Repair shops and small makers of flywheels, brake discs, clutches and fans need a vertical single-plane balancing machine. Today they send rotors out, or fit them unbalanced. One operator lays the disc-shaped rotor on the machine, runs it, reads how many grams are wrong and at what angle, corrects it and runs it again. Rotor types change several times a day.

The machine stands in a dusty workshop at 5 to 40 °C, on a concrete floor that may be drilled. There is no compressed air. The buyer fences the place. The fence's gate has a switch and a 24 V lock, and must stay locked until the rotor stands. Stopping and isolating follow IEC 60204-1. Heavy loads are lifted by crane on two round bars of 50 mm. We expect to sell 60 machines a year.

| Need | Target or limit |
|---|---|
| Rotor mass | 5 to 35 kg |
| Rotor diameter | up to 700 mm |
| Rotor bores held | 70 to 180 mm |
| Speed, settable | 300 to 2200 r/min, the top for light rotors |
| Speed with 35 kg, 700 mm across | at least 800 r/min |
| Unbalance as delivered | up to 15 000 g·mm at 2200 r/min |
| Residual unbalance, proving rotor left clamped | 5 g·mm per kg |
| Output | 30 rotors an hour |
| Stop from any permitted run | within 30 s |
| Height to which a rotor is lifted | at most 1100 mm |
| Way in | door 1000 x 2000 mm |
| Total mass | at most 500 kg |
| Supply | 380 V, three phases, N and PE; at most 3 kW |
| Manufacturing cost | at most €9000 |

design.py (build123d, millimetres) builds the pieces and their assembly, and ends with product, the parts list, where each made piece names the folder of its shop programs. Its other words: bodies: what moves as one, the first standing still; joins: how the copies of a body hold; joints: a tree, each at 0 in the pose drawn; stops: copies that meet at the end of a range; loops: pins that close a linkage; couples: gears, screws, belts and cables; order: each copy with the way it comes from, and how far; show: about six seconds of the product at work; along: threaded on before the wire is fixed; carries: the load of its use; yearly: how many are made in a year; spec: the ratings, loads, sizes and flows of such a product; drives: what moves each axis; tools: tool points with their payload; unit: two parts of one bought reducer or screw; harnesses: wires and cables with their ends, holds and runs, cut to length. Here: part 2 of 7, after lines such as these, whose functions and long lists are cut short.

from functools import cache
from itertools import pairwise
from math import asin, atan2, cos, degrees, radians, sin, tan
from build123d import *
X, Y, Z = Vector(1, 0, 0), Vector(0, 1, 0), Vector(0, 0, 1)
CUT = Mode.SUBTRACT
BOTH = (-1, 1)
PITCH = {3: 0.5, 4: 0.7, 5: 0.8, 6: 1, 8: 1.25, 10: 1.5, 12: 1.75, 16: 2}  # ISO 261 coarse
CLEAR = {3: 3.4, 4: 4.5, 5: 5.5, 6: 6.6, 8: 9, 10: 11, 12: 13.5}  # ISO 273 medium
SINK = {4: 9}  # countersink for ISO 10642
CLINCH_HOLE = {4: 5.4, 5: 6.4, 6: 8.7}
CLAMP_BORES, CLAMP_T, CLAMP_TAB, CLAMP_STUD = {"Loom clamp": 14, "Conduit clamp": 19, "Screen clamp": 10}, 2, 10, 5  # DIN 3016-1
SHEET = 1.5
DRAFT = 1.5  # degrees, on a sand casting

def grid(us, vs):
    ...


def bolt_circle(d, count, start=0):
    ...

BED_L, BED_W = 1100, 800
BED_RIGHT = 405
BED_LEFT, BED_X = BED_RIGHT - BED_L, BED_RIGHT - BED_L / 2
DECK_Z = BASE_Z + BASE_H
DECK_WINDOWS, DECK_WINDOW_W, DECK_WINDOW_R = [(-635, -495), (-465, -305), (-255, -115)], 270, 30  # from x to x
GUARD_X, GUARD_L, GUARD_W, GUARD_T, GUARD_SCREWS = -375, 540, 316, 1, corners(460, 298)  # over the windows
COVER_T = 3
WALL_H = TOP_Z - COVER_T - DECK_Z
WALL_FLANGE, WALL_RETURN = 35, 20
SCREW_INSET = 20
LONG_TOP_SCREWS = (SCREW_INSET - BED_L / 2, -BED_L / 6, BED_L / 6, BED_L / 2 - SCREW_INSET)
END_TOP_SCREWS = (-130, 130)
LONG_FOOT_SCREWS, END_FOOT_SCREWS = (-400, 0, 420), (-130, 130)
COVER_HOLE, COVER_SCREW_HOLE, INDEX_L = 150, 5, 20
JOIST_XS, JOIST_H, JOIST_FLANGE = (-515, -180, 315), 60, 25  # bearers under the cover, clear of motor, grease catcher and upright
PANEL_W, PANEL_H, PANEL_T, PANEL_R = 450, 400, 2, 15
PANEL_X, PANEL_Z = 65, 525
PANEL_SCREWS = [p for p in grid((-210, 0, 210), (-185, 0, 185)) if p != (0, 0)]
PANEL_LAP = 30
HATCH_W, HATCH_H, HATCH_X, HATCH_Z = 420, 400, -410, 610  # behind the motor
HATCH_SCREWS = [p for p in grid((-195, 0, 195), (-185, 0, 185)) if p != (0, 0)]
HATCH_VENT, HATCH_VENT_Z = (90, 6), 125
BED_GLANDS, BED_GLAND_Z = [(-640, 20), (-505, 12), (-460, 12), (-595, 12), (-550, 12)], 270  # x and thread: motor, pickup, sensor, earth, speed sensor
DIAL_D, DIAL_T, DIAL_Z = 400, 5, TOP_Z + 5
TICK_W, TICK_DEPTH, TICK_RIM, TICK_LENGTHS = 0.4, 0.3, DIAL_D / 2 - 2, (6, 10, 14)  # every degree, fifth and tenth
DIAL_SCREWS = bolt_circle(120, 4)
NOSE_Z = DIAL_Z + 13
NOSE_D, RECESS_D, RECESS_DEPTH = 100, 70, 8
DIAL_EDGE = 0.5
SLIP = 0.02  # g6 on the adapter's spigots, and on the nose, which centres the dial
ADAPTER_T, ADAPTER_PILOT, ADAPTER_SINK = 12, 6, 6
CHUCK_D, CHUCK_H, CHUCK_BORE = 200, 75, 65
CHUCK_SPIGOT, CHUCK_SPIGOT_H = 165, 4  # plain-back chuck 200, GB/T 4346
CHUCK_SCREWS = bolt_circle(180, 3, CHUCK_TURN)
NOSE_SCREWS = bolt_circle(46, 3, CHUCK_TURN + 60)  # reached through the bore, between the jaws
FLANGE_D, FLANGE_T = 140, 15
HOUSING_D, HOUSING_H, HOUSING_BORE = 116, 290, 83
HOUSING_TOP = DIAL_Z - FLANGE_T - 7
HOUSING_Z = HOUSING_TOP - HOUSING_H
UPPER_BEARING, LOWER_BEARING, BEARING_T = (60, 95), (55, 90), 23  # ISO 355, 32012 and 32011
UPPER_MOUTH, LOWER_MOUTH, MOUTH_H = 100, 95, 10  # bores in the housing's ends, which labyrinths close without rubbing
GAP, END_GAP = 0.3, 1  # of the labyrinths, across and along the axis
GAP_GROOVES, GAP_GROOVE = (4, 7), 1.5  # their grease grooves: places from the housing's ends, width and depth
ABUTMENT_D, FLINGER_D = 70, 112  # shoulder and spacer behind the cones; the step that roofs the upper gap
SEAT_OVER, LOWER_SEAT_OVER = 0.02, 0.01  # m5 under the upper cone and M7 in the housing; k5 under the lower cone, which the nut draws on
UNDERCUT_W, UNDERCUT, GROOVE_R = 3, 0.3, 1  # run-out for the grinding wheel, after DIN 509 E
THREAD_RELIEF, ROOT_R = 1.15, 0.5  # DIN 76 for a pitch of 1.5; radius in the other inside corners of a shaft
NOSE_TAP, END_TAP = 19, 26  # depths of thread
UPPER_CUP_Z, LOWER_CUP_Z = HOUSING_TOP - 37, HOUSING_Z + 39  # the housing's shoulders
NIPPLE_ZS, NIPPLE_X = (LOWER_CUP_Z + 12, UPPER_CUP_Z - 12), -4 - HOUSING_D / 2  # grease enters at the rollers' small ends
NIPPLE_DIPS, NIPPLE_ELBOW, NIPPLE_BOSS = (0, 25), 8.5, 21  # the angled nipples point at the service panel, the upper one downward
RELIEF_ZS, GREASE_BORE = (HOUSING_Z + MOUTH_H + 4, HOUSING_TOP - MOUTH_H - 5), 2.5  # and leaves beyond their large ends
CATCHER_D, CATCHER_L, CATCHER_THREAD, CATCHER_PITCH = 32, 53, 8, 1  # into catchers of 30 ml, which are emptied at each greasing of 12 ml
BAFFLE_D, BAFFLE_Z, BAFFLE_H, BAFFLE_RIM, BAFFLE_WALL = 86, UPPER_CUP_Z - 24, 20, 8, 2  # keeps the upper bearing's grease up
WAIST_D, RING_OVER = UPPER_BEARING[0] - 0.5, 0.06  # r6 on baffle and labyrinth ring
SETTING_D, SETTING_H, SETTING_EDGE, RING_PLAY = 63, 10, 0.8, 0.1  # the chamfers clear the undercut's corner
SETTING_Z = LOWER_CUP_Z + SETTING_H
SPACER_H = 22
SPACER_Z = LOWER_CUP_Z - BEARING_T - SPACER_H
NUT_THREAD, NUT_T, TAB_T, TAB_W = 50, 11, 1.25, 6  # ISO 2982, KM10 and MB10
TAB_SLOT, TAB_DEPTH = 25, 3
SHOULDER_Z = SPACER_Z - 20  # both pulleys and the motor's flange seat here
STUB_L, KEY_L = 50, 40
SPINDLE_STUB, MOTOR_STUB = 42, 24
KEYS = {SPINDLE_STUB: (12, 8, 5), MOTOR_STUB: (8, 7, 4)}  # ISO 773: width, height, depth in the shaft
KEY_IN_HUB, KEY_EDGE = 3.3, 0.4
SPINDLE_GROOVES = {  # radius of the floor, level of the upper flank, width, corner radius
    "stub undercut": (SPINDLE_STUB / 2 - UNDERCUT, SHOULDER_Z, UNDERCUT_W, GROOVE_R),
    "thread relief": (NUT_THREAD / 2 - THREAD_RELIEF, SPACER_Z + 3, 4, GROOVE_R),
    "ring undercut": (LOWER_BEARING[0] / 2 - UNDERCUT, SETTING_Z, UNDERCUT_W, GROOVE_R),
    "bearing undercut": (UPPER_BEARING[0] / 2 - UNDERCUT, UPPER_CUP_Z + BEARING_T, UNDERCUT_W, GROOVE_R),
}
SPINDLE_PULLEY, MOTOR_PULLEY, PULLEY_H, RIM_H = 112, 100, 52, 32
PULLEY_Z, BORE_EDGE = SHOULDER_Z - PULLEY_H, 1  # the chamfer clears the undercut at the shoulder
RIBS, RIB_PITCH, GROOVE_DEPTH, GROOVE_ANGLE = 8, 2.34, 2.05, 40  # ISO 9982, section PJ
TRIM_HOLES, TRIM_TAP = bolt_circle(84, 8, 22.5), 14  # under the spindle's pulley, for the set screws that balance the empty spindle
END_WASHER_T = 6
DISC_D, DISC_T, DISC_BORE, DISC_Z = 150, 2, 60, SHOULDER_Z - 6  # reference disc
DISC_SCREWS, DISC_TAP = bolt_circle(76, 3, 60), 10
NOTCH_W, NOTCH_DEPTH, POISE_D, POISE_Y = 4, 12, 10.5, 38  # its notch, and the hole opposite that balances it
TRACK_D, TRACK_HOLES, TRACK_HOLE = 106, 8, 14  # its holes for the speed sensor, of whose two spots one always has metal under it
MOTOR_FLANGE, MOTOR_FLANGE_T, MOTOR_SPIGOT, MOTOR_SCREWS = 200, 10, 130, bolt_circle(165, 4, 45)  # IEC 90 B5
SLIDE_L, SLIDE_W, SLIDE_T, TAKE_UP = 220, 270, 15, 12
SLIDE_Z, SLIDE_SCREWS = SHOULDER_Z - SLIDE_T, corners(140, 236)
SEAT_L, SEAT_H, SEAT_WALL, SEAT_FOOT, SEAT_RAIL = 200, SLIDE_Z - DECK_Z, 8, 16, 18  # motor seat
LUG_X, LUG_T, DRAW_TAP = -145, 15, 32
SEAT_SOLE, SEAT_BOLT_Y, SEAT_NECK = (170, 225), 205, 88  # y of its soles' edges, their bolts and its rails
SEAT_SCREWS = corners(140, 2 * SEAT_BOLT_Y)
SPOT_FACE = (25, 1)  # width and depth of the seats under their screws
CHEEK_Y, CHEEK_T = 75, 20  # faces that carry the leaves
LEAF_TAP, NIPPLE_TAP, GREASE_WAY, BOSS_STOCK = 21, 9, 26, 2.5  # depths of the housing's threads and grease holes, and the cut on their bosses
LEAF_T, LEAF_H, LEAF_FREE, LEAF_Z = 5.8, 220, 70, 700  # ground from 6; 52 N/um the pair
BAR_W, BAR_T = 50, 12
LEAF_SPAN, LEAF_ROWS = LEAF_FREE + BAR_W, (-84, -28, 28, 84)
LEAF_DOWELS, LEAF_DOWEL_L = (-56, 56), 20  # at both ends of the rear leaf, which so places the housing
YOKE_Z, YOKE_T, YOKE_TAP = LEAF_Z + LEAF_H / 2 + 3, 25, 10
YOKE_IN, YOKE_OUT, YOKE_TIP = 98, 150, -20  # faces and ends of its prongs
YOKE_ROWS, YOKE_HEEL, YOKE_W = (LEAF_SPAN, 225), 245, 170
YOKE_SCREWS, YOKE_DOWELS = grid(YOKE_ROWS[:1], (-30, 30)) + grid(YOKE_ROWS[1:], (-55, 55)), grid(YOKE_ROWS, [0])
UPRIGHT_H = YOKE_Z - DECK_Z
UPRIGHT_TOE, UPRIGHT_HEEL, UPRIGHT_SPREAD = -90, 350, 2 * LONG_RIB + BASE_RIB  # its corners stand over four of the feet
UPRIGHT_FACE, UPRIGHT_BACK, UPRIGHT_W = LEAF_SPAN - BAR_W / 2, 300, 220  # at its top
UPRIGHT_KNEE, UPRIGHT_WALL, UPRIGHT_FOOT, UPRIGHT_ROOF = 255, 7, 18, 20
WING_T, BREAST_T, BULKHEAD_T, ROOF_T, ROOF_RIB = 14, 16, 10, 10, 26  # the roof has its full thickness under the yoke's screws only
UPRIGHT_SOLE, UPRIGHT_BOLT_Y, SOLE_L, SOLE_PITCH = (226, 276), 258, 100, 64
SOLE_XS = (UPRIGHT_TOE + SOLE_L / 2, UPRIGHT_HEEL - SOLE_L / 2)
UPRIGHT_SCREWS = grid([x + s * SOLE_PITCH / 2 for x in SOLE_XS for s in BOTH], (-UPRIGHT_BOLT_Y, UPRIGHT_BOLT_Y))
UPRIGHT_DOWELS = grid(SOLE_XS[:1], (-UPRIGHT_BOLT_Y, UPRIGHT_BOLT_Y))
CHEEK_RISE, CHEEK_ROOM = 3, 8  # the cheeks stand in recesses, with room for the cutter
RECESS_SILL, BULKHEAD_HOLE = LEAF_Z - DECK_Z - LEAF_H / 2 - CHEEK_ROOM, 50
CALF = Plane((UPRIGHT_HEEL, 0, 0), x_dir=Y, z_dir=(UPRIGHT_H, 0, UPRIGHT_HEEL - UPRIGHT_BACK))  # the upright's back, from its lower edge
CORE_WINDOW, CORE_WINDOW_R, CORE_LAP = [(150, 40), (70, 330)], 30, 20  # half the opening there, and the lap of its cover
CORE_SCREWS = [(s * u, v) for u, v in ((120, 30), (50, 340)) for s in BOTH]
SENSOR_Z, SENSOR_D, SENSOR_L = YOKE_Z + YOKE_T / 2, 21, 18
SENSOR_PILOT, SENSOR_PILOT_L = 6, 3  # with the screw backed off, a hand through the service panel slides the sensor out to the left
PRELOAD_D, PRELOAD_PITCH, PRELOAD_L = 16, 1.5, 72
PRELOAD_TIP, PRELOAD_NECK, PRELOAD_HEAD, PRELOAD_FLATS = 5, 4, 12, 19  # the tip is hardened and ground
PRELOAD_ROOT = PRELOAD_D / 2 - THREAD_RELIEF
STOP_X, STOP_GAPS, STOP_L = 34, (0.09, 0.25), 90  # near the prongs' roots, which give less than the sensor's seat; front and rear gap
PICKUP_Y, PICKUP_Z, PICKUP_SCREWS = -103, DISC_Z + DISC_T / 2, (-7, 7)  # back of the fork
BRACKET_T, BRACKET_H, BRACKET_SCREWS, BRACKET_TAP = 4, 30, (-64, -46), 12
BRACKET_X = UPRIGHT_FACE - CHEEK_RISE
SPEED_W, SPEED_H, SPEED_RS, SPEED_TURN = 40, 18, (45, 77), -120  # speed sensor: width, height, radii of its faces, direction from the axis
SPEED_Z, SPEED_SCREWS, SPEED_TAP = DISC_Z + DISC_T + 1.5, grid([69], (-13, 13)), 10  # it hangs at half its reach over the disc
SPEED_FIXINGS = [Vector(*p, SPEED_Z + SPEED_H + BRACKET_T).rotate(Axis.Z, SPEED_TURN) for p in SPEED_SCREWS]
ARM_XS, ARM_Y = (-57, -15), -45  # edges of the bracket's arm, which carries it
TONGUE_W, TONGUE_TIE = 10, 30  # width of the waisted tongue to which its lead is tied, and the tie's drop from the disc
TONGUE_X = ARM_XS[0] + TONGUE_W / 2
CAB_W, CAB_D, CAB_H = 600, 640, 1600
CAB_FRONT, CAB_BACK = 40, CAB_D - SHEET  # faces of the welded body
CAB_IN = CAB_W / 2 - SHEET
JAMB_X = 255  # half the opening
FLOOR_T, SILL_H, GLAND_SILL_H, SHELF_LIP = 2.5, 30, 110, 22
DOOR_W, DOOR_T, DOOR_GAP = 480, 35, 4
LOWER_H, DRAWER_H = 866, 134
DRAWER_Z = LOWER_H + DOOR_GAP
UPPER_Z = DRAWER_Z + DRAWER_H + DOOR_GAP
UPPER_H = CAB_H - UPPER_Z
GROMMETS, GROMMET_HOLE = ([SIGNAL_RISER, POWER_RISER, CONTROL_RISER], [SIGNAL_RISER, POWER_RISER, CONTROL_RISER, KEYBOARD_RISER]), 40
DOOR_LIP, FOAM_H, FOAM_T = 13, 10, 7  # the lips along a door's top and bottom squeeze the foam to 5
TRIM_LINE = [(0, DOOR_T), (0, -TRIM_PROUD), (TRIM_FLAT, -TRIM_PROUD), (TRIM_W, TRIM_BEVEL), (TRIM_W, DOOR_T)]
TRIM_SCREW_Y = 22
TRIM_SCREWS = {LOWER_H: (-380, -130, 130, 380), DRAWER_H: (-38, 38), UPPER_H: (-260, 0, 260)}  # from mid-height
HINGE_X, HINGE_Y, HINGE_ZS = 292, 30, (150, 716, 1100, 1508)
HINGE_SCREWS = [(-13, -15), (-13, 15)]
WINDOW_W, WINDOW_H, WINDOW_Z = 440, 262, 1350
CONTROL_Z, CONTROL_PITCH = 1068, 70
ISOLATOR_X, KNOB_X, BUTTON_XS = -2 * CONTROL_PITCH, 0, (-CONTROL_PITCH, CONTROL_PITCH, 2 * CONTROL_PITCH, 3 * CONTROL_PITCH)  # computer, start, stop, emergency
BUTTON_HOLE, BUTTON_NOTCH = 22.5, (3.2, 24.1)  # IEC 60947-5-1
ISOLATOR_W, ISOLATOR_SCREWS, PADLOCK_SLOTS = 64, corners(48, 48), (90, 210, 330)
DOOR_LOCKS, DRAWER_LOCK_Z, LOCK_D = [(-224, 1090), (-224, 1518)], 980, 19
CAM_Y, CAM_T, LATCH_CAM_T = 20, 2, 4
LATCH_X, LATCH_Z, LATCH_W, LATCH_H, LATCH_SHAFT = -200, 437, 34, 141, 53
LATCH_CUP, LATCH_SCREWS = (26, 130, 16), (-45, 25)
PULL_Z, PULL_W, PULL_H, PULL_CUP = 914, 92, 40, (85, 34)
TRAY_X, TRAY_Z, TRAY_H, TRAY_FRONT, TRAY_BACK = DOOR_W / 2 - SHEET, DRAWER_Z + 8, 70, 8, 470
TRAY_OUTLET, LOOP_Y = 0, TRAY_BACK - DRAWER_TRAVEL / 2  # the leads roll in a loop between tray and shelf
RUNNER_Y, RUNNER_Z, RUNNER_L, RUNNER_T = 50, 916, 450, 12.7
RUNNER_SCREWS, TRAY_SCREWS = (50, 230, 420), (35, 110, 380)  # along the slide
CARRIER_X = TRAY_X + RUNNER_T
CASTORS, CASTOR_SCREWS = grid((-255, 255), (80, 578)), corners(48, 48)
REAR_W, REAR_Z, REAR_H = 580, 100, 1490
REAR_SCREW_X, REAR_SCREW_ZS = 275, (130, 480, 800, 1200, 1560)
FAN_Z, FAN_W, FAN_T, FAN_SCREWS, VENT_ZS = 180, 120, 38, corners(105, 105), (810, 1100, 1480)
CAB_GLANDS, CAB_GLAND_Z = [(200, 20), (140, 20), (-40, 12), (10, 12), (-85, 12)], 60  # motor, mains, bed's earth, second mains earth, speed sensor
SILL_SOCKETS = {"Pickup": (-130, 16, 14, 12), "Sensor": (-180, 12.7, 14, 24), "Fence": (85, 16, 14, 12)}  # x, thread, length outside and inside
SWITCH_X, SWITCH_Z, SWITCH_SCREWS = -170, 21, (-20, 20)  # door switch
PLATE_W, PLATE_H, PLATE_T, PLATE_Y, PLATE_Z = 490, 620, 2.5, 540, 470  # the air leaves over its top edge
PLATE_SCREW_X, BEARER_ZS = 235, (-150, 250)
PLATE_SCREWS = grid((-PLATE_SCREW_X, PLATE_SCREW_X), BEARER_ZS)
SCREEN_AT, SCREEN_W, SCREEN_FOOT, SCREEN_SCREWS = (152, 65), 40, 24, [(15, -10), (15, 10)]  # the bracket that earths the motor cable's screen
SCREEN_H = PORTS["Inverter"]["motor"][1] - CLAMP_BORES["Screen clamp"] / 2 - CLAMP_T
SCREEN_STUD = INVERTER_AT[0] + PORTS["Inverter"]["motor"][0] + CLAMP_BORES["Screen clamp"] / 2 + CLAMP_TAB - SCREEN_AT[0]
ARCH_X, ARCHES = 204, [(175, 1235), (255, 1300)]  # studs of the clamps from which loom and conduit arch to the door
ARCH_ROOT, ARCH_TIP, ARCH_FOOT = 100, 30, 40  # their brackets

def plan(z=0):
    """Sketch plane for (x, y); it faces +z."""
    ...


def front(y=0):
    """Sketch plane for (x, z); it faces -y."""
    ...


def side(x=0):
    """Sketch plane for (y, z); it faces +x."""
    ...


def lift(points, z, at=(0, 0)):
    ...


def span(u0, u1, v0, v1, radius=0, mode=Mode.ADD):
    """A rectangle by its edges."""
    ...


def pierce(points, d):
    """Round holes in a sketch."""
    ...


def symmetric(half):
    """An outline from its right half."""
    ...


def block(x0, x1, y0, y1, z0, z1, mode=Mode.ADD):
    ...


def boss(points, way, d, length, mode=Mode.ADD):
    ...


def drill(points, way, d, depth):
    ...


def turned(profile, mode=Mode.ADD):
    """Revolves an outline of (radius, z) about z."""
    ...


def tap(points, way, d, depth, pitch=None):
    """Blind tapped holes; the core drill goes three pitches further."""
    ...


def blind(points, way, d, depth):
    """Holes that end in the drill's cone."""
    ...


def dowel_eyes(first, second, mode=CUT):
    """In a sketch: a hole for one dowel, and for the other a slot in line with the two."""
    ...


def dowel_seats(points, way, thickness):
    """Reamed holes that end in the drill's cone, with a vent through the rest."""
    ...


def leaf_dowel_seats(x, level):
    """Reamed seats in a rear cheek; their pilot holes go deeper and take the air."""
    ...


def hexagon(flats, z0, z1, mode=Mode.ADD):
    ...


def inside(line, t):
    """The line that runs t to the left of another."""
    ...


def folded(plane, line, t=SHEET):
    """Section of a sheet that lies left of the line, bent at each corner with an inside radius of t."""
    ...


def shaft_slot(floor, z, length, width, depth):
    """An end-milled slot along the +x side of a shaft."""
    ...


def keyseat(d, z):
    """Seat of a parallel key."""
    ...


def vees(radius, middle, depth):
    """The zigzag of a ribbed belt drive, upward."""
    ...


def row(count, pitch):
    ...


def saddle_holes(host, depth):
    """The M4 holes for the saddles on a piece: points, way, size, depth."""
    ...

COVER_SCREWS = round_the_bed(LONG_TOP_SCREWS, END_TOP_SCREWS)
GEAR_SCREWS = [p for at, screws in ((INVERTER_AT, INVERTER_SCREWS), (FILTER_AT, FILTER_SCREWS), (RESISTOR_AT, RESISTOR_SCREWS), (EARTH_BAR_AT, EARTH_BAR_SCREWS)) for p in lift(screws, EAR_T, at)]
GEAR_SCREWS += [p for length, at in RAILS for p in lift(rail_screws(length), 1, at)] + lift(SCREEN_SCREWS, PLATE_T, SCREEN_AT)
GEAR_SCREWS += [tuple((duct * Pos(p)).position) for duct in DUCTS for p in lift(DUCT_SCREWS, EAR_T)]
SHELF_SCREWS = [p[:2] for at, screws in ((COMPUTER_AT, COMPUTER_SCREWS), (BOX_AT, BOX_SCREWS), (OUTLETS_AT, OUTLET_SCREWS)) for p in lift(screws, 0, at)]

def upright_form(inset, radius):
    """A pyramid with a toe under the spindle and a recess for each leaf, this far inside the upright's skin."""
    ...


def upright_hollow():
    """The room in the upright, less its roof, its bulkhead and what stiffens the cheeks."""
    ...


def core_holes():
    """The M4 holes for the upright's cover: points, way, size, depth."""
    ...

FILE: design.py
def make_upright():  # it is lifted by eye bolts in the threads for the yoke
    leaf, pickup, foot, top = LEAF_Z - DECK_Z, PICKUP_Z - DECK_Z, UPRIGHT_SPREAD / 2, UPRIGHT_W / 2
    with BuildPart() as upright:
        add(upright_form(0, 10))
        with BuildPart():  # wings on both sides of the pulley prop the bulkhead straight from the toe
            with BuildSketch(side()):
                Polygon((foot - WING_T, 0), (foot, 0), (top, UPRIGHT_H), (top - WING_T, UPRIGHT_H), align=None)
                mirror(about=Plane.YZ)
            extrude(amount=UPRIGHT_HEEL, both=True)
            with BuildSketch(front()):
                Polygon((UPRIGHT_TOE, 0), (UPRIGHT_FACE + WING_T, 0), (UPRIGHT_FACE + WING_T, RECESS_SILL), (UPRIGHT_FACE - WING_T, RECESS_SILL), (UPRIGHT_TOE, UPRIGHT_FOOT), align=None)
            extrude(amount=foot, both=True, mode=Mode.INTERSECT)
        with BuildSketch():  # soles
            for x, s in grid(SOLE_XS, BOTH):
                span(x - SOLE_L / 2, x + SOLE_L / 2, s * UPRIGHT_SOLE[0], s * UPRIGHT_SOLE[1], 6)
        extrude(amount=UPRIGHT_FOOT)
        add(upright_hollow(), mode=CUT)
        with BuildSketch(CALF) as window:  # the sand leaves here
            Polygon(*symmetric(CORE_WINDOW), align=None)
            fillet(window.vertices(), CORE_WINDOW_R)
        extrude(amount=2 * UPRIGHT_WALL, both=True, mode=CUT)
        for s in BOTH:  # cheeks for the leaves
            block(UPRIGHT_FACE, UPRIGHT_FACE + BAR_W, s * (CHEEK_Y - CHEEK_T), s * CHEEK_Y, leaf - LEAF_H / 2, UPRIGHT_H)
            drill([(LEAF_SPAN, s * CHEEK_Y, leaf + z) for z in LEAF_ROWS], -s * Y, 12, CHEEK_T)
        leaf_dowel_seats(LEAF_SPAN, leaf)
        with BuildSketch(side(BRACKET_X)):  # pad for the pickup bracket
            span(BRACKET_SCREWS[0] - 10, BRACKET_SCREWS[1] + 14, pickup - BRACKET_H / 2, pickup + BRACKET_H / 2, 4)
        extrude(amount=CHEEK_RISE)
        tap([(BRACKET_X, y, pickup) for y in BRACKET_SCREWS], X, 6, BRACKET_TAP)
        drill(lift(YOKE_SCREWS, UPRIGHT_H), -Z, 12, UPRIGHT_ROOF)
        dowel_seats(lift(YOKE_DOWELS, UPRIGHT_H), -Z, UPRIGHT_ROOF)
        drill(lift(UPRIGHT_SCREWS, 0), Z, CLEAR[12], UPRIGHT_FOOT)
        drill(lift(UPRIGHT_SCREWS, UPRIGHT_FOOT), -Z, *SPOT_FACE)
        with BuildSketch():
            dowel_eyes(*UPRIGHT_DOWELS, Mode.ADD)
        extrude(amount=UPRIGHT_FOOT, mode=CUT)
        for hole in (core_holes(), *saddle_holes("Upright-1", UPRIGHT_WALL)):
            drill(*hole)
    return upright.part


def make_upright_cover():  # shuts the hollow, which is open to the floor, off from the belt
    with BuildPart() as cover:
        with BuildSketch() as outline:
            Polygon(*symmetric(CORE_WINDOW), align=None)
            fillet(outline.vertices(), CORE_WINDOW_R)
            offset(amount=CORE_LAP)
            pierce(CORE_SCREWS, CLEAR[5])
        extrude(amount=GUARD_T)
    return cover.part


def make_motor_seat():
    half, wall, rail, (heel, toe), neck = SEAT_L / 2, SEAT_WALL, SEAT_H - SEAT_RAIL, SEAT_SOLE, SEAT_NECK
    with BuildPart() as seat:
        with BuildSketch(side()) as legs:
            Polygon((heel, 0), (toe, 0), (toe, SEAT_FOOT), (heel + wall, SEAT_FOOT), (neck + wall, rail), (SLIDE_W / 2, rail),
                    (SLIDE_W / 2, SEAT_H), (neck, SEAT_H), (neck, rail), (heel, SEAT_FOOT), align=None)
            fillet([legs.vertices().sort_by_distance(p)[0] for p in ((heel + wall, SEAT_FOOT, 0), (neck + wall, rail, 0))], 5)
            mirror(about=Plane.YZ)
        extrude(amount=half, both=True)
        with BuildSketch(front()):  # windows in the legs
            span(-55, 55, 70, 240, 35)
        extrude(amount=toe, both=True, mode=CUT)
        with BuildSketch(side(-half)):  # back web
            Polygon(*symmetric([(heel + 1, SEAT_FOOT), (neck + 1, rail), (neck + 1, SEAT_H - 5)]), align=None)
            span(-70, 70, 60, 210, 35, CUT)
        extrude(amount=wall)
        with BuildSketch(side(half - wall)):  # tie under the belt
            Polygon(*symmetric([(heel + 1, SEAT_FOOT), ((3 * heel + neck) / 4 + 1, (3 * SEAT_FOOT + rail) / 4)]), align=None)
        extrude(amount=wall)
        with BuildSketch(front()) as lug:  # for the draw screw
            Polygon((-half, SEAT_H - 50), (-half, SEAT_H - 5), (LUG_X + LUG_T, SEAT_H - 5), (LUG_X + LUG_T, SEAT_H + 22), (LUG_X, SEAT_H + 22), (LUG_X, SEAT_H - 18), align=None)
            fillet(lug.vertices().sort_by_distance((LUG_X + LUG_T, SEAT_H - 5, 0))[0], 4)
        extrude(amount=10, both=True)
        drill([(LUG_X, 0, SEAT_H + SLIDE_T / 2)], X, CLEAR[8], LUG_T)
        drill(lift(SLIDE_SCREWS, rail), Z, 10, SEAT_H - rail)
        drill(lift(SEAT_SCREWS, 0), Z, CLEAR[12], SEAT_FOOT)
        drill(lift(SEAT_SCREWS, SEAT_FOOT), -Z, *SPOT_FACE)
    return seat.part


def housing_body(stock=0):
    """Barrel, cheeks for the leaves, and a head for sensor and stops, with draft from the parting at x = 0."""
    r, top, cheek, head, slope = HOUSING_D / 2, HOUSING_H + stock, BAR_W / 2, STOP_X + 8, tan(radians(DRAFT))
    foot, chin = LEAF_Z - LEAF_H / 2 - 2 - HOUSING_Z, YOKE_Z - HOUSING_Z
    with BuildPart() as body:
        with BuildSketch(front()) as pad:
            Polygon((0, foot), *symmetric([(cheek, foot + cheek * slope), (cheek, chin), (head, chin + (head - cheek) * slope), (head, top)]), align=None)
            fillet([v for v in pad.vertices() if abs(v.X) > 1 and v.Y < top - 1], 6)
        extrude(amount=CHEEK_Y + stock, both=True)
        boss([(0, 0, -stock)], Z, HOUSING_D, top + stock)
        fillet([e for e in body.edges() if foot < e.center().Z < top - 1 and abs(e.center().Y) > 1 and abs(Z.cross(e @ 0.4).length - r) < 0.001], 4)
        with BuildSketch(side(-HOUSING_BORE / 2)):  # bosses for nipples and catchers, with stock to face
            with Locations(*[(0, z - HOUSING_Z) for z in RELIEF_ZS + NIPPLE_ZS]):
                Circle(NIPPLE_BOSS / 2)
        extrude(amount=NIPPLE_X + HOUSING_BORE / 2 - BOSS_STOCK, taper=DRAFT)
        fillet(body.edges(Select.LAST).filter_by(GeomType.BSPLINE).filter_by_position(Axis.X, -r, 2 - r), 2.5)
    return body.part


def make_spindle_housing():
    top, leaf, sensor = HOUSING_H, LEAF_Z - HOUSING_Z, SENSOR_Z - HOUSING_Z
    lower, baffle, upper = LOWER_CUP_Z - HOUSING_Z, BAFFLE_Z - HOUSING_Z, UPPER_CUP_Z - HOUSING_Z
    ring, low_cup, bore, cup, mouth = (d / 2 for d in (LOWER_MOUTH, LOWER_BEARING[1] - SEAT_OVER, HOUSING_BORE, UPPER_BEARING[1] - SEAT_OVER, UPPER_MOUTH))
    with BuildPart() as housing:
        add(housing_body())
        turned([(0, 0), (ring + 0.6, 0), (ring, 1), (ring, MOUTH_H), (low_cup + 0.6, MOUTH_H), (low_cup, MOUTH_H + 1), (low_cup, lower), (bore, lower),
                (bore, baffle), (BAFFLE_D / 2, baffle), (BAFFLE_D / 2, upper), (cup, upper), (cup, top - MOUTH_H - 1), (cup + 0.6, top - MOUTH_H), (mouth, top - MOUTH_H),
                (mouth, top - 1), (mouth + 0.6, top), (0, top)], CUT)
        for s in BOTH:
            tap([(0, s * CHEEK_Y, leaf + z) for z in LEAF_ROWS], -s * Y, 12, LEAF_TAP)
        leaf_dowel_seats(0, leaf)
        blind([(0, -CHEEK_Y, sensor)], Y, SENSOR_PILOT, SENSOR_PILOT_L + 1)
        for levels, d, pitch in ((NIPPLE_ZS, 6, PITCH[6]), (RELIEF_ZS, CATCHER_THREAD, CATCHER_PITCH)):
            seats = [(NIPPLE_X, 0, z - HOUSING_Z) for z in levels]
            drill(seats, -X, SPOT_FACE[0], BOSS_STOCK)
            drill(seats, X, d - pitch, GREASE_WAY)
            drill(seats, X, d, NIPPLE_TAP)
    return housing.part


# ---- Suspension
def make_leaf_spring():
    with BuildPart() as leaf:
        with BuildSketch():
            RectangleRounded(LEAF_SPAN + BAR_W, LEAF_H, 3)
            for x in row(2, LEAF_SPAN):
                pierce(grid([x], LEAF_ROWS), CLEAR[12])
                dowel_eyes(*grid([x], LEAF_DOWELS))
        extrude(amount=LEAF_T)
    return leaf.part


def make_clamp_bar():
    with BuildPart() as bar:
        with BuildSketch():
            Rectangle(BAR_W, LEAF_H)
            pierce(grid([0], LEAF_ROWS), CLEAR[12])
        extrude(amount=BAR_T)
    return bar.part


def make_sensor_yoke():
    throat, waist, heel = HOUSING_D / 2 + 14, UPRIGHT_FACE + BAR_W, YOKE_HEEL
    with BuildPart() as yoke:
        with BuildSketch() as outline:
            Polygon(*[(x, y) for y, x in symmetric([(YOKE_OUT, YOKE_TIP), (YOKE_OUT, UPRIGHT_FACE), (YOKE_W / 2, waist), (YOKE_W / 2, heel)])], align=None)
            fillet(outline.vertices().group_by(Axis.X)[2], 30)
            fillet([v for v in outline.vertices() if v.X < UPRIGHT_FACE + 1 or v.X > heel - 1], 6)
            span(-heel, throat, -YOKE_IN, YOKE_IN, 30, CUT)
            pierce(YOKE_SCREWS, CLEAR[12])
            dowel_eyes(*YOKE_DOWELS)
        extrude(amount=YOKE_T)
        drill([(0, -YOKE_OUT, YOKE_T / 2)], Y, PRELOAD_D, YOKE_OUT - YOKE_IN)
        drill([(STOP_X, -YOKE_OUT, YOKE_T / 2)], Y, 10, 2 * YOKE_OUT)
        for hole in saddle_holes("Sensor yoke-1", YOKE_TAP):
            tap(*hole)
    return yoke.part


def make_preload_screw():  # its flat tip is at z = 0
    r, root, neck = PRELOAD_D / 2, PRELOAD_ROOT, PRELOAD_L - PRELOAD_NECK
    with BuildPart() as screw:
        turned([(0, 0), (root, 0), (root, PRELOAD_TIP), (r, PRELOAD_TIP + r - root), (r, neck), (root, neck), (root, PRELOAD_L), (0, PRELOAD_L)])
        hexagon(PRELOAD_FLATS, PRELOAD_L, PRELOAD_L + PRELOAD_HEAD)
        fillet([e for e in screw.edges().filter_by(GeomType.CIRCLE).filter_by_position(Axis.Z, neck - 1, PRELOAD_L + 1) if e.radius < r - 1], GROOVE_R)
    return screw.part


def make_pickup_bracket():
    arm = SPEED_Z + SPEED_H - PICKUP_Z
    with BuildPart() as bracket:
        extrude(folded(side(sum(ARM_XS) / 2), [(0, 0), (0, arm), (ARM_Y - PICKUP_Y, arm)], BRACKET_T), (ARM_XS[1] - ARM_XS[0]) / 2, both=True)
        drill([p - (0, PICKUP_Y, PICKUP_Z) for p in SPEED_FIXINGS], -Z, CLEAR[4], BRACKET_T)
        extrude(folded(plan(), [(ARM_XS[0], -BRACKET_T), (BRACKET_X, -BRACKET_T), (BRACKET_X, BRACKET_SCREWS[1] - PICKUP_Y + 14)], BRACKET_T), BRACKET_H / 2, both=True)
        with BuildSketch(front()):
            with Locations((TONGUE_X, -TONGUE_TIE)):
                span(-TONGUE_W / 2, TONGUE_W / 2, -TONGUE_W, TONGUE_TIE, 2)
                pierce(grid(row(2, TONGUE_W + 3), [0]), 6)
        extrude(amount=BRACKET_T)
        with BuildSketch(side(BRACKET_X)):
            with Locations(*[(y - PICKUP_Y, 0) for y in BRACKET_SCREWS]):
                SlotCenterToCenter(6, CLEAR[6])
        extrude(amount=-BRACKET_T, mode=CUT)
        drill([(0, 0, z) for z in PICKUP_SCREWS], -Y, CLEAR[4], BRACKET_T)
    return bracket.part


# ---- Spindle and drive
def spindle_outline():
    """Radius and height of each corner, from the recess round to the stub's end; the nose's face is at z = 0."""
    recess, nose, flange, flinger, land, waist, thread, stub = (d / 2 for d in (RECESS_D, NOSE_D - SLIP, FLANGE_D, FLINGER_D, ABUTMENT_D, WAIST_D, NUT_THREAD, SPINDLE_STUB))
    collar, upper, lower = UPPER_MOUTH / 2 - GAP, (UPPER_BEARING[0] + SEAT_OVER) / 2, (LOWER_BEARING[0] + LOWER_SEAT_OVER) / 2
    floor, under, shoulder, neck, end = NOSE_Z - RECESS_DEPTH, DIAL_Z - FLANGE_T, UPPER_CUP_Z + BEARING_T, SPINDLE_GROOVES["thread relief"][1], SHOULDER_Z - STUB_L
    roof, hem = HOUSING_TOP + END_GAP, HOUSING_TOP - MOUTH_H + END_GAP
    outline = [(0, floor), (recess, floor), (recess, NOSE_Z - 1), (recess + 1, NOSE_Z), (nose - 1, NOSE_Z), (nose, NOSE_Z - 1), (nose, DIAL_Z),
               (flange - 1, DIAL_Z), (flange, DIAL_Z - 1), (flange, under + 1), (flange - 1, under), (flinger, under), (flinger, roof), (collar, roof),
               (collar, hem + 0.5), (collar - 0.5, hem), (land, hem), (land, shoulder + 0.5), (land - 0.5, shoulder),
               (upper, shoulder), (upper, UPPER_CUP_Z), (waist, UPPER_CUP_Z - 3), (waist, SETTING_Z), (lower, SETTING_Z), (lower, neck + 1), (lower - 1, neck),
               (thread, neck), (thread, SHOULDER_Z + 1), (thread - 1, SHOULDER_Z), (stub, SHOULDER_Z), (stub, end + 1), (stub - 1, end), (0, end)]
    return [(r, z - NOSE_Z) for r, z in outline]

def make_spindle():
    end, collar, mouth = SHOULDER_Z - STUB_L, UPPER_MOUTH / 2 - GAP, HOUSING_TOP - NOSE_Z
    roots = [(RECESS_D / 2, -RECESS_DEPTH), (NOSE_D / 2, DIAL_Z - NOSE_Z), (FLINGER_D / 2, DIAL_Z - FLANGE_T - NOSE_Z), (collar, mouth + END_GAP), (ABUTMENT_D / 2, mouth - MOUTH_H + END_GAP)]
    with BuildPart() as spindle:
        with BuildSketch(Plane.XZ) as section:
            Polygon(*spindle_outline(), align=None)
            fillet([section.vertices().sort_by_distance(p)[0] for p in lift(roots, 0)], ROOT_R)
            for z in GAP_GROOVES:
                span(collar - GAP_GROOVE, FLANGE_D, mouth - z, mouth - z + GAP_GROOVE, mode=CUT)
            for floor, top, width, radius in SPINDLE_GROOVES.values():
                span(floor, FLANGE_D, top - width - NOSE_Z, top - NOSE_Z, radius, CUT)
        revolve(axis=Axis.Z)
        keyseat(SPINDLE_STUB, end + STUB_L / 2 - NOSE_Z)
        shaft_slot(NUT_THREAD / 2 - TAB_DEPTH, (SHOULDER_Z + SPACER_Z) / 2 - NOSE_Z, TAB_SLOT, TAB_W, TAB_DEPTH)  # for the tab washer
        tap(lift(NOSE_SCREWS, -RECESS_DEPTH), -Z, 10, NOSE_TAP)
        drill(lift(DIAL_SCREWS, DIAL_Z - NOSE_Z), -Z, 5, FLANGE_T)
        tap([(0, 0, end - NOSE_Z)], Z, 12, END_TAP)
    return spindle.part


def make_setting_ring():
    with BuildPart() as ring:
        with BuildSketch(Plane.XZ) as section:
            span((LOWER_BEARING[0] + RING_PLAY) / 2, SETTING_D / 2, 0, SETTING_H)
            chamfer(section.vertices().group_by(Axis.X)[0], SETTING_EDGE)
        revolve(axis=Axis.Z)
    return ring.part


def make_spacer():  # it turns in the labyrinth ring
    bore, r = (LOWER_BEARING[0] + RING_PLAY) / 2, ABUTMENT_D / 2
    with BuildPart() as spacer:
        with BuildSketch(Plane.XZ):
            Polygon((bore, 0), (r - 0.5, 0), (r, 0.5), (r, SPACER_H - 0.5), (r - 0.5, SPACER_H), (bore, SPACER_H), align=None)
            with Locations((0, HOUSING_Z - SPACER_Z)):
                for z in GAP_GROOVES:
                    span(r - GAP_GROOVE, ABUTMENT_D, z, z + GAP_GROOVE, mode=CUT)
        revolve(axis=Axis.Z)
    return spacer.part


def collared_ring(shaft, seat, rim, height):
    """A ring that is pressed into the housing; its collar stands round what turns, and holds back the grease."""
    bore, r = shaft / 2 + GAP, (seat + RING_OVER) / 2
    with BuildPart() as ring:
        turned([(bore, 0), (r - 1, 0), (r, 1), (r, rim - 1), (r - 1, rim), (bore + BAFFLE_WALL + 3, rim), (bore + BAFFLE_WALL, rim + 3), (bore + BAFFLE_WALL, height), (bore, height)])
    return ring.part


def make_grease_baffle():
    return collared_ring(WAIST_D, BAFFLE_D, BAFFLE_RIM, BAFFLE_H)


def make_labyrinth_ring():
    return collared_ring(ABUTMENT_D, LOWER_MOUTH, MOUTH_H, LOWER_CUP_Z - BEARING_T - END_GAP - HOUSING_Z)


def pulley(d, bore, hub):
    """A ribbed rim, a keyed bore (H7 on a k6 shaft), and the hub's outline from the rim upward."""
    r = d / 2
    turned([(bore / 2, 0), (r - 1, 0), (r, 1), *vees(r, RIM_H / 2, GROOVE_DEPTH), (r, RIM_H - 1), (r - 1, RIM_H), *hub, (bore / 2 + BORE_EDGE, PULLEY_H), (bore / 2, PULLEY_H - BORE_EDGE)])
    block(0, bore / 2 + KEY_IN_HUB, -KEYS[bore][0] / 2, KEYS[bore][0] / 2, 0, PULLEY_H, CUT)


def make_spindle_pulley():
    seat = DISC_Z - PULLEY_Z
    with BuildPart() as wheel:
        pulley(SPINDLE_PULLEY, SPINDLE_STUB, [(45, RIM_H), (45, seat), (DISC_BORE / 2, seat), (DISC_BORE / 2, PULLEY_H)])
        tap(lift(DISC_SCREWS, seat), -Z, 4, DISC_TAP)
        tap(lift(TRIM_HOLES, 0), Z, 8, TRIM_TAP)
    return wheel.part


def make_motor_pulley():
    with BuildPart() as wheel:
        pulley(MOTOR_PULLEY, MOTOR_STUB, [(25, RIM_H), (25, PULLEY_H)])
    return wheel.part


def end_washer(d, screw):
    with BuildPart() as washer:
        with BuildSketch():
            Circle(d / 2)
        extrude(amount=END_WASHER_T)
        chamfer(washer.edges().sort_by(Axis.Z)[-1], 1)
        Hole(CLEAR[screw] / 2)
    return washer.part


def make_spindle_end_washer():
    return end_washer(SPINDLE_STUB + 14, 12)


def make_motor_end_washer():
    return end_washer(MOTOR_STUB + 14, 8)


def make_reference_disc():  # one notch, in line with the dial's zero
    with BuildPart() as disc:
        with BuildSketch():
            Circle(DISC_D / 2)
            pierce([(0, 0)], DISC_BORE + 0.3)
            pierce(DISC_SCREWS, CLEAR[4])
            span(-NOTCH_W / 2, NOTCH_W / 2, -DISC_D / 2, NOTCH_DEPTH - DISC_D / 2, mode=CUT)
            pierce([(0, POISE_Y)], POISE_D)
            pierce(bolt_circle(TRACK_D, TRACK_HOLES, 180 / TRACK_HOLES), TRACK_HOLE)
        extrude(amount=DISC_T)
    return disc.part


def make_motor_slide():  # IEC 90 B5 seat
    with BuildPart() as slide:
        with BuildSketch():
            RectangleRounded(SLIDE_L, SLIDE_W, 10)
            pierce([(0, 0)], MOTOR_SPIGOT + 0.04)
            pierce(MOTOR_SCREWS, 10)
            with Locations(*SLIDE_SCREWS):
                SlotCenterToCenter(2 * TAKE_UP, CLEAR[10], mode=CUT)
        extrude(amount=SLIDE_T)
        tap([(-SLIDE_L / 2, 0, SLIDE_T / 2)], X, 8, DRAW_TAP)
    return slide.part


def make_dial():
    with BuildPart() as dial:
        with BuildSketch():
            Circle(DIAL_D / 2)
            pierce([(0, 0)], NOSE_D)
        extrude(amount=DIAL_T)
        chamfer(dial.edges().filter_by(GeomType.CIRCLE), DIAL_EDGE)
        drill(lift(DIAL_SCREWS, 0), Z, CLEAR[5], DIAL_T)
        for rank, length in enumerate(TICK_LENGTHS):
            with Locations(*[Rot(0, 0, a) for a in range(360) if (a % 5 == 0) + (a % 10 == 0) == rank]):
                block(TICK_RIM - length, TICK_RIM, -TICK_W / 2, TICK_W / 2, DIAL_T - TICK_DEPTH, DIAL_T + 1, CUT)
    return dial.part


def make_chuck_adapter():
    pilot, rim, spigot, top = (RECESS_D - SLIP) / 2, CHUCK_D / 2, (CHUCK_SPIGOT - SLIP) / 2, ADAPTER_T + CHUCK_SPIGOT_H
    with BuildPart() as adapter:
        turned([(0, -ADAPTER_PILOT), (pilot - 1, -ADAPTER_PILOT), (pilot, 1 - ADAPTER_PILOT), (pilot, 0), (rim - 1, 0), (rim, 1), (rim, ADAPTER_T - 1),
                (rim - 1, ADAPTER_T), (spigot, ADAPTER_T), (spigot, top - 0.5), (spigot - 0.5, top), (0, top)])
        drill(lift(NOSE_SCREWS + CHUCK_SCREWS, top), -Z, CLEAR[10], top + ADAPTER_PILOT)
        drill(lift(CHUCK_SCREWS, 0), Z, 17, ADAPTER_SINK)
    return adapter.part


# ---- Enclosure
def long_wall(inward):
    """A channel with its face at y = 0."""
    line = [(inward * WALL_FLANGE, WALL_H), (0, WALL_H), (0, 0), (inward * WALL_FLANGE, 0)]
    extrude(folded(side(), line[::inward]), BED_L / 2, both=True)
    drill([(x, inward * SCREW_INSET, WALL_H) for x in LONG_TOP_SCREWS], -Z, CLINCH_HOLE[4], SHEET)
    drill([(x, inward * SCREW_INSET, 0) for x in LONG_FOOT_SCREWS], Z, 7, SHEET)


def access(inward, x, z, width, height, screws):
    """The opening that a panel of this size covers, with the holes for its clinch nuts."""
    with BuildSketch(front(inward * SHEET)) as opening:
        with Locations((x - BED_X, z - DECK_Z)):
            RectangleRounded(width - 2 * PANEL_LAP, height - 2 * PANEL_LAP, PANEL_R)
            with Locations(*screws):
                Circle(CLINCH_HOLE[5] / 2)
    extrude(opening.sketch, inward * SHEET, mode=CUT)


def make_front_wall():
    with BuildPart() as wall:
        long_wall(1)
        access(1, PANEL_X, PANEL_Z, PANEL_W, PANEL_H, PANEL_SCREWS)
    return wall.part


def make_rear_wall():
    with BuildPart() as wall:
        long_wall(-1)
        access(-1, HATCH_X, HATCH_Z, HATCH_W, HATCH_H, HATCH_SCREWS)
        for x, thread in BED_GLANDS:
            drill([(x - BED_X, 0, BED_GLAND_Z - DECK_Z)], -Y, thread + 0.4, SHEET)
    return wall.part


def make_end_wall():
    half = BED_W / 2 - SHEET
    with BuildPart() as wall:
        extrude(folded(front(), [(WALL_FLANGE, WALL_H), (0, WALL_H), (0, 0), (WALL_FLANGE, 0)]), BED_W / 2 - WALL_FLANGE - 0.5, both=True)
        extrude(folded(plan(2 * SHEET), [(WALL_RETURN, half), (0, half), (0, -half), (WALL_RETURN, -half)]), WALL_H - 4 * SHEET)
        drill([(SCREW_INSET, y, WALL_H) for y in END_TOP_SCREWS], -Z, CLINCH_HOLE[4], SHEET)
        drill([(SCREW_INSET, y, 0) for y in END_FOOT_SCREWS], Z, 7, SHEET)
    return wall.part


def make_top_cover():
    with BuildPart() as cover:
        with BuildSketch():
            span(BED_LEFT, BED_RIGHT, -BED_W / 2, BED_W / 2, 2)
            pierce([(0, 0)], COVER_HOLE)
        extrude(amount=COVER_T)
        with Locations(*lift(COVER_SCREWS, COVER_T)):
            CounterSinkHole(COVER_SCREW_HOLE / 2, SINK[4] / 2, counter_sink_angle=90)
        with BuildSketch(plan(COVER_T)):  # the index that the dial is read against
            span(-TICK_W / 2, TICK_W / 2, -DIAL_D / 2 - INDEX_L, -DIAL_D / 2)
        extrude(amount=-TICK_DEPTH, mode=CUT)
    return cover.part


def make_cover_bearer():  # a channel whose end tabs are welded to the long walls; the cover lies on z = 0
    half = BED_W / 2 - SHEET
    with BuildPart() as bearer:
        extrude(folded(front(), [(JOIST_FLANGE, 0), (0, 0), (0, -JOIST_H), (JOIST_FLANGE, -JOIST_H)]), BED_W / 2 - WALL_FLANGE - 0.5, both=True)
        extrude(folded(plan(2 * SHEET - JOIST_H), [(JOIST_FLANGE, half), (0, half), (0, -half), (JOIST_FLANGE, -half)]), JOIST_H - 4 * SHEET)
    return bearer.part


def make_vent_guard():  # lets air up to the motor and keeps fingers from the belt
    with BuildPart() as guard:
        with BuildSketch():
            RectangleRounded(GUARD_L, GUARD_W, 5)
            pierce(GUARD_SCREWS, 7)
            with Locations(*[((x0 + x1) / 2 - GUARD_X, 0) for x0, x1 in DECK_WINDOWS]):
                with GridLocations(0, 14, 1, 16):
                    SlotOverall(110, 6, mode=CUT)
        extrude(amount=GUARD_T)
    return guard.part


def make_service_panel():
    with BuildPart() as panel:
        with BuildSketch():
            RectangleRounded(PANEL_W, PANEL_H, PANEL_R)
            pierce(PANEL_SCREWS, CLEAR[5])
        extrude(amount=PANEL_T)
    return panel.part


def make_motor_hatch():  # leads to terminal box, slide bolts and tension screw with the chuck left on; the motor's air leaves by its slots
    with BuildPart() as hatch:
        with BuildSketch():
            RectangleRounded(HATCH_W, HATCH_H, PANEL_R)
            pierce(HATCH_SCREWS, CLEAR[5])
            with Locations((0, HATCH_VENT_Z)):
                with GridLocations(110, 14, 3, 5):
                    SlotOverall(*HATCH_VENT, mode=CUT)
        extrude(amount=SHEET)
    return hatch.part


# ---- Cabinet body
def cabinet_side(hand):
    """A channel with its face at x = 0; hand is 1 on the right."""
    jamb = hand * (JAMB_X - CAB_W / 2)
    line = [(jamb, CAB_FRONT), (0, CAB_FRONT), (0, CAB_BACK), (jamb, CAB_BACK)]
    extrude(folded(plan(FLOOR_T), line[::hand]), CAB_H - SHEET - FLOOR_T)
    drill([(hand * (REAR_SCREW_X - CAB_W / 2), CAB_BACK, z) for z in REAR_SCREW_ZS], -Y, CLINCH_HOLE[5], SHEET)


def make_left_side():
    with BuildPart() as wall:
        cabinet_side(-1)
    return wall.part


def make_right_side():
    with BuildPart() as wall:
        cabinet_side(1)
        drill([(HINGE_X + x - CAB_W / 2, CAB_FRONT, level + z) for level in HINGE_ZS for x, z in HINGE_SCREWS], Y, CLEAR[5], SHEET)
    return wall.part


def cabinet_end(t, way, front_lip, back_lip):
    """A plate over the ends of both sides, with its face at z = 0 and lips between the jambs; way is 1 if they stand up."""
    with BuildSketch() as plate:
        span(-CAB_W / 2, CAB_W / 2, CAB_FRONT, CAB_BACK, 2 * SHEET)
        for y, inward in ((CAB_FRONT, 1), (CAB_BACK, -1)):  # bend reliefs
            span(-JAMB_X - t + 0.5, JAMB_X + t - 0.5, y, y + inward * 3 * t, mode=CUT)
    extrude(plate.sketch, way * t)
    line = [(CAB_FRONT, way * front_lip), (CAB_FRONT, 0), (CAB_BACK, 0), (CAB_BACK, way * back_lip)]
    extrude(folded(side(), line[::way], t), JAMB_X - 0.5, both=True)


def make_roof():
    with BuildPart() as roof:
        cabinet_end(SHEET, -1, SHELF_LIP, SILL_H)
    return roof.part


def make_cabinet_floor():
    with BuildPart() as floor:
        cabinet_end(FLOOR_T, 1, SILL_H, GLAND_SILL_H)
        drill([p for at in CASTORS for p in lift(CASTOR_SCREWS, 0, at)], Z, CLINCH_HOLE[6], FLOOR_T)
        drill([(SWITCH_X + x, CAB_FRONT, SWITCH_Z) for x in SWITCH_SCREWS], Y, CLINCH_HOLE[4], FLOOR_T)
        for x, thread, *lengths in (*CAB_GLANDS, *SILL_SOCKETS.values()):
            drill([(x, CAB_BACK, CAB_GLAND_Z)], -Y, thread + 0.4, FLOOR_T)
    return floor.part


def shelf(grommets):
    """A pan with its face at z = 0 and its lips down; those at the sides are spot-welded to the walls."""
    back = CAB_BACK - 8
    extrude(folded(side(), [(back, -SHELF_LIP), (back, 0), (CAB_FRONT, 0), (CAB_FRONT, -SHELF_LIP)]), JAMB_X - 0.5, both=True)
    extrude(folded(front(back - 2 * SHEET), [(CAB_IN, -SHELF_LIP), (CAB_IN, 0), (-CAB_IN, 0), (-CAB_IN, -SHELF_LIP)]), back - CAB_FRONT - 4 * SHEET)
    drill(lift(grommets, 0), -Z, GROMMET_HOLE, SHEET)


def make_lower_shelf():
    with BuildPart() as pan:
        shelf(GROMMETS[0])
    return pan.part


def make_upper_shelf():
    with BuildPart() as pan:
        shelf(GROMMETS[1])
        drill(lift(SHELF_SCREWS, 0), -Z, CLINCH_HOLE[4], SHEET)
    return pan.part


def make_plate_bearer():  # a channel whose end tabs are welded to the walls
    half, lip = 20, 20
    with BuildPart() as bearer:
        extrude(folded(side(), [(lip, half), (0, half), (0, -half), (lip, -half)]), CAB_IN - 2 * SHEET, both=True)
        extrude(folded(plan(), [(-CAB_IN, lip), (-CAB_IN, 0), (CAB_IN, 0), (CAB_IN, lip)]), half - 2 * SHEET, both=True)
        drill([(s * PLATE_SCREW_X, 0, 0) for s in BOTH], Y, CLINCH_HOLE[6], SHEET)
    return bearer.part


def make_slide_carrier():  # a hat section between the wall and a drawer slide
    depth, crown, brim = CAB_IN - CARRIER_X - SHEET, 32, 48
    with BuildPart() as carrier:
        extrude(folded(front(RUNNER_L), [(depth, brim), (depth, crown), (0, crown), (0, -crown), (depth, -crown), (depth, -brim)]), RUNNER_L)
        drill([(0, y, 0) for y in RUNNER_SCREWS], X, CLINCH_HOLE[4], SHEET)
    return carrier.part


def make_rear_panel():
    with BuildPart() as panel:
        with BuildSketch():
            span(-REAR_W / 2, REAR_W / 2, 0, REAR_H, 5)
            pierce(grid((-REAR_SCREW_X, REAR_SCREW_X), [z - REAR_Z for z in REAR_SCREW_ZS]), 6)
            with Locations(*[(0, z - REAR_Z) for z in VENT_ZS]):
                with GridLocations(100, 12, 4, 6):
                    SlotOverall(80, 5, mode=CUT)
            with Locations((0, FAN_Z - REAR_Z)):
                Circle(FAN_W / 2 - 3, mode=CUT)
                pierce(FAN_SCREWS, CLEAR[4])
        extrude(amount=SHEET)
    return panel.part


def make_mounting_plate():  # its face is at z = 0
    with BuildPart() as plate:
        with BuildSketch():
            RectangleRounded(PLATE_W, PLATE_H, 4)
            pierce(PLATE_SCREWS, 7)
            pierce([p[:2] for p in GEAR_SCREWS], CLINCH_HOLE[4])
        extrude(amount=-PLATE_T)
    return plate.part


def make_loom_bracket():  # a tapered angle on the right wall, which is at x = 0
    stud = ARCH_X - CAB_IN
    tip, heel = stud - ARCH_TIP / 2, -4 * PLATE_T
    with BuildPart() as bracket:
        extrude(folded(plan(), [(0, -ARCH_FOOT), (0, 0), (tip, 0)], PLATE_T), ARCH_ROOT / 2, both=True)
        with BuildSketch(front()) as outline:
            Polygon(*[(x, z) for z, x in symmetric([(ARCH_ROOT / 2, 0), (ARCH_ROOT / 2, heel), (ARCH_TIP / 2, tip)])], align=None)
            fillet(outline.vertices().group_by(Axis.X)[0], 6)
            pierce([(stud, 0)], CLAMP_STUD)
        extrude(amount=ARCH_FOOT, mode=Mode.INTERSECT)
    return bracket.part


def make_screen_bracket():  # a Z whose web stands beside the inverter's air intake
    with BuildPart() as bracket:
        extrude(folded(front(), [(SCREEN_STUD - 26, SCREEN_H - PLATE_T), (0, SCREEN_H - PLATE_T), (0, 0), (SCREEN_FOOT, 0)], PLATE_T), SCREEN_W / 2, both=True)
        drill(lift(SCREEN_SCREWS, 0), Z, CLEAR[4], PLATE_T)
        drill([(SCREEN_STUD, 0, SCREEN_H)], -Z, CLAMP_STUD, PLATE_T)
    return bracket.part


# ---- Doors and drawer
def door_pan(height, lip=0):
    """A pan with its face at y = 0 and its lower edge at z = 0; the trims are screwed to its sides."""
    half, line = DOOR_W / 2, [(DOOR_T, height), (0, height), (0, 0), (DOOR_T, 0)]
    extrude(folded(side(), [(DOOR_T, height - lip), *line, (DOOR_T, lip)] if lip else line), half - 2 * SHEET, both=True)
    extrude(folded(plan(2 * SHEET), [(-half, DOOR_T), (-half, 0), (half, 0), (half, DOOR_T)]), height - 4 * SHEET)
    drill([(-half, TRIM_SCREW_Y, height / 2 + z) for z in TRIM_SCREWS[height]], X, CLEAR[4], DOOR_W)


def lock_holes(points):
    """Holes with two flats, which keep the locks from turning."""
    with BuildSketch() as hole:
        Circle(LOCK_D / 2 + 0.15)
        Rectangle(16.3, 2 * LOCK_D, mode=Mode.INTERSECT)
    with BuildSketch(front(SHEET)) as holes:
        with Locations(*points):
            add(hole.sketch)
    extrude(holes.sketch, SHEET, mode=CUT)


def cam_slot(z):
    """The way of the drawer's cam through a flange."""
    with BuildSketch(plan(z)) as slot:
        with Locations((0, CAM_Y + CAM_T / 2)):
            SlotOverall(70, 6.5)
    extrude(slot.sketch, SHEET, mode=CUT)


def make_upper_door():
    with BuildPart() as door:
        door_pan(UPPER_H, DOOR_LIP)
        with BuildSketch(front(SHEET)):
            with Locations((0, WINDOW_Z - UPPER_Z)):
                RectangleRounded(WINDOW_W, WINDOW_H, 1)
            with Locations(*[(x, CONTROL_Z - UPPER_Z) for x in BUTTON_XS]):
                Circle(BUTTON_HOLE / 2)
                span(-BUTTON_NOTCH[0] / 2, BUTTON_NOTCH[0] / 2, 0, BUTTON_NOTCH[1] - BUTTON_HOLE / 2)
            with Locations((KNOB_X, CONTROL_Z - UPPER_Z)):
                Circle(5.2)
            with Locations((ISOLATOR_X, CONTROL_Z - UPPER_Z)):
                Circle(6)
                with Locations(*ISOLATOR_SCREWS):
                    Circle(CLEAR[4] / 2)
        extrude(amount=SHEET, mode=CUT)
        lock_holes([(x, z - UPPER_Z) for x, z in DOOR_LOCKS])
        cam_slot(0)
    return door.part


def make_lower_door():
    with BuildPart() as door:
        door_pan(LOWER_H, DOOR_LIP)
        with BuildSketch(front(SHEET)):
            with Locations((LATCH_X, LATCH_Z)):
                Rectangle(LATCH_CUP[0] + 0.4, LATCH_CUP[1] + 0.4)
        extrude(amount=SHEET, mode=CUT)
    return door.part


def make_drawer_front():
    with BuildPart() as face:
        door_pan(DRAWER_H)
        with BuildSketch(front(SHEET)):
            with Locations((0, PULL_Z - DRAWER_Z)):
                Rectangle(PULL_CUP[0] + 0.2, PULL_CUP[1] + 0.2)
        extrude(amount=SHEET, mode=CUT)
        lock_holes([(0, DRAWER_LOCK_Z - DRAWER_Z)])
        cam_slot(DRAWER_H - SHEET)
    return face.part


def make_drawer_tray():
    with BuildPart() as tray:
        extrude(folded(front(TRAY_BACK - 2 * SHEET), [(-TRAY_X, TRAY_H), (-TRAY_X, 0), (TRAY_X, 0), (TRAY_X, TRAY_H)]), TRAY_BACK - TRAY_FRONT - 2 * SHEET)
        extrude(folded(side(), [(TRAY_FRONT, 0), (TRAY_BACK, 0), (TRAY_BACK, TRAY_H)]), TRAY_X - 2 * SHEET, both=True)
        screws = [(RUNNER_Y + y, RUNNER_Z) for y in TRAY_SCREWS] + [(TRIM_SCREW_Y, DRAWER_Z + DRAWER_H / 2 + TRIM_SCREWS[DRAWER_H][0])]
        drill([(-TRAY_X, y, z - TRAY_Z) for y, z in screws], X, CLEAR[4], 2 * TRAY_X)
        drill([(TRAY_OUTLET, TRAY_BACK, TRAY_H / 2)], -Y, GROMMET_HOLE, SHEET)  # for the keyboard's and mouse's leads
    return tray.part


def trim(height):
    """A bevelled corner channel; turned over, it serves on the left."""
    with BuildPart() as channel:
        extrude(folded(plan(), TRIM_LINE), height / 2, both=True)
        drill([(0, TRIM_SCREW_Y, z) for z in TRIM_SCREWS[height]], X, CLINCH_HOLE[4], SHEET)
    return channel.part


def make_upper_trim():
    return trim(UPPER_H)


def make_drawer_trim():
    return trim(DRAWER_H)


def make_lower_trim():
    return trim(LOWER_H)


def make_trim_cap():
    with BuildPart() as cap:
        with BuildSketch() as outline:
            Polygon(*inside(TRIM_LINE, SHEET), align=None)
            fillet(outline.vertices().sort_by(Axis.Y)[:3], 2)
        extrude(amount=SHEET / 2, both=True)
    return cap.part
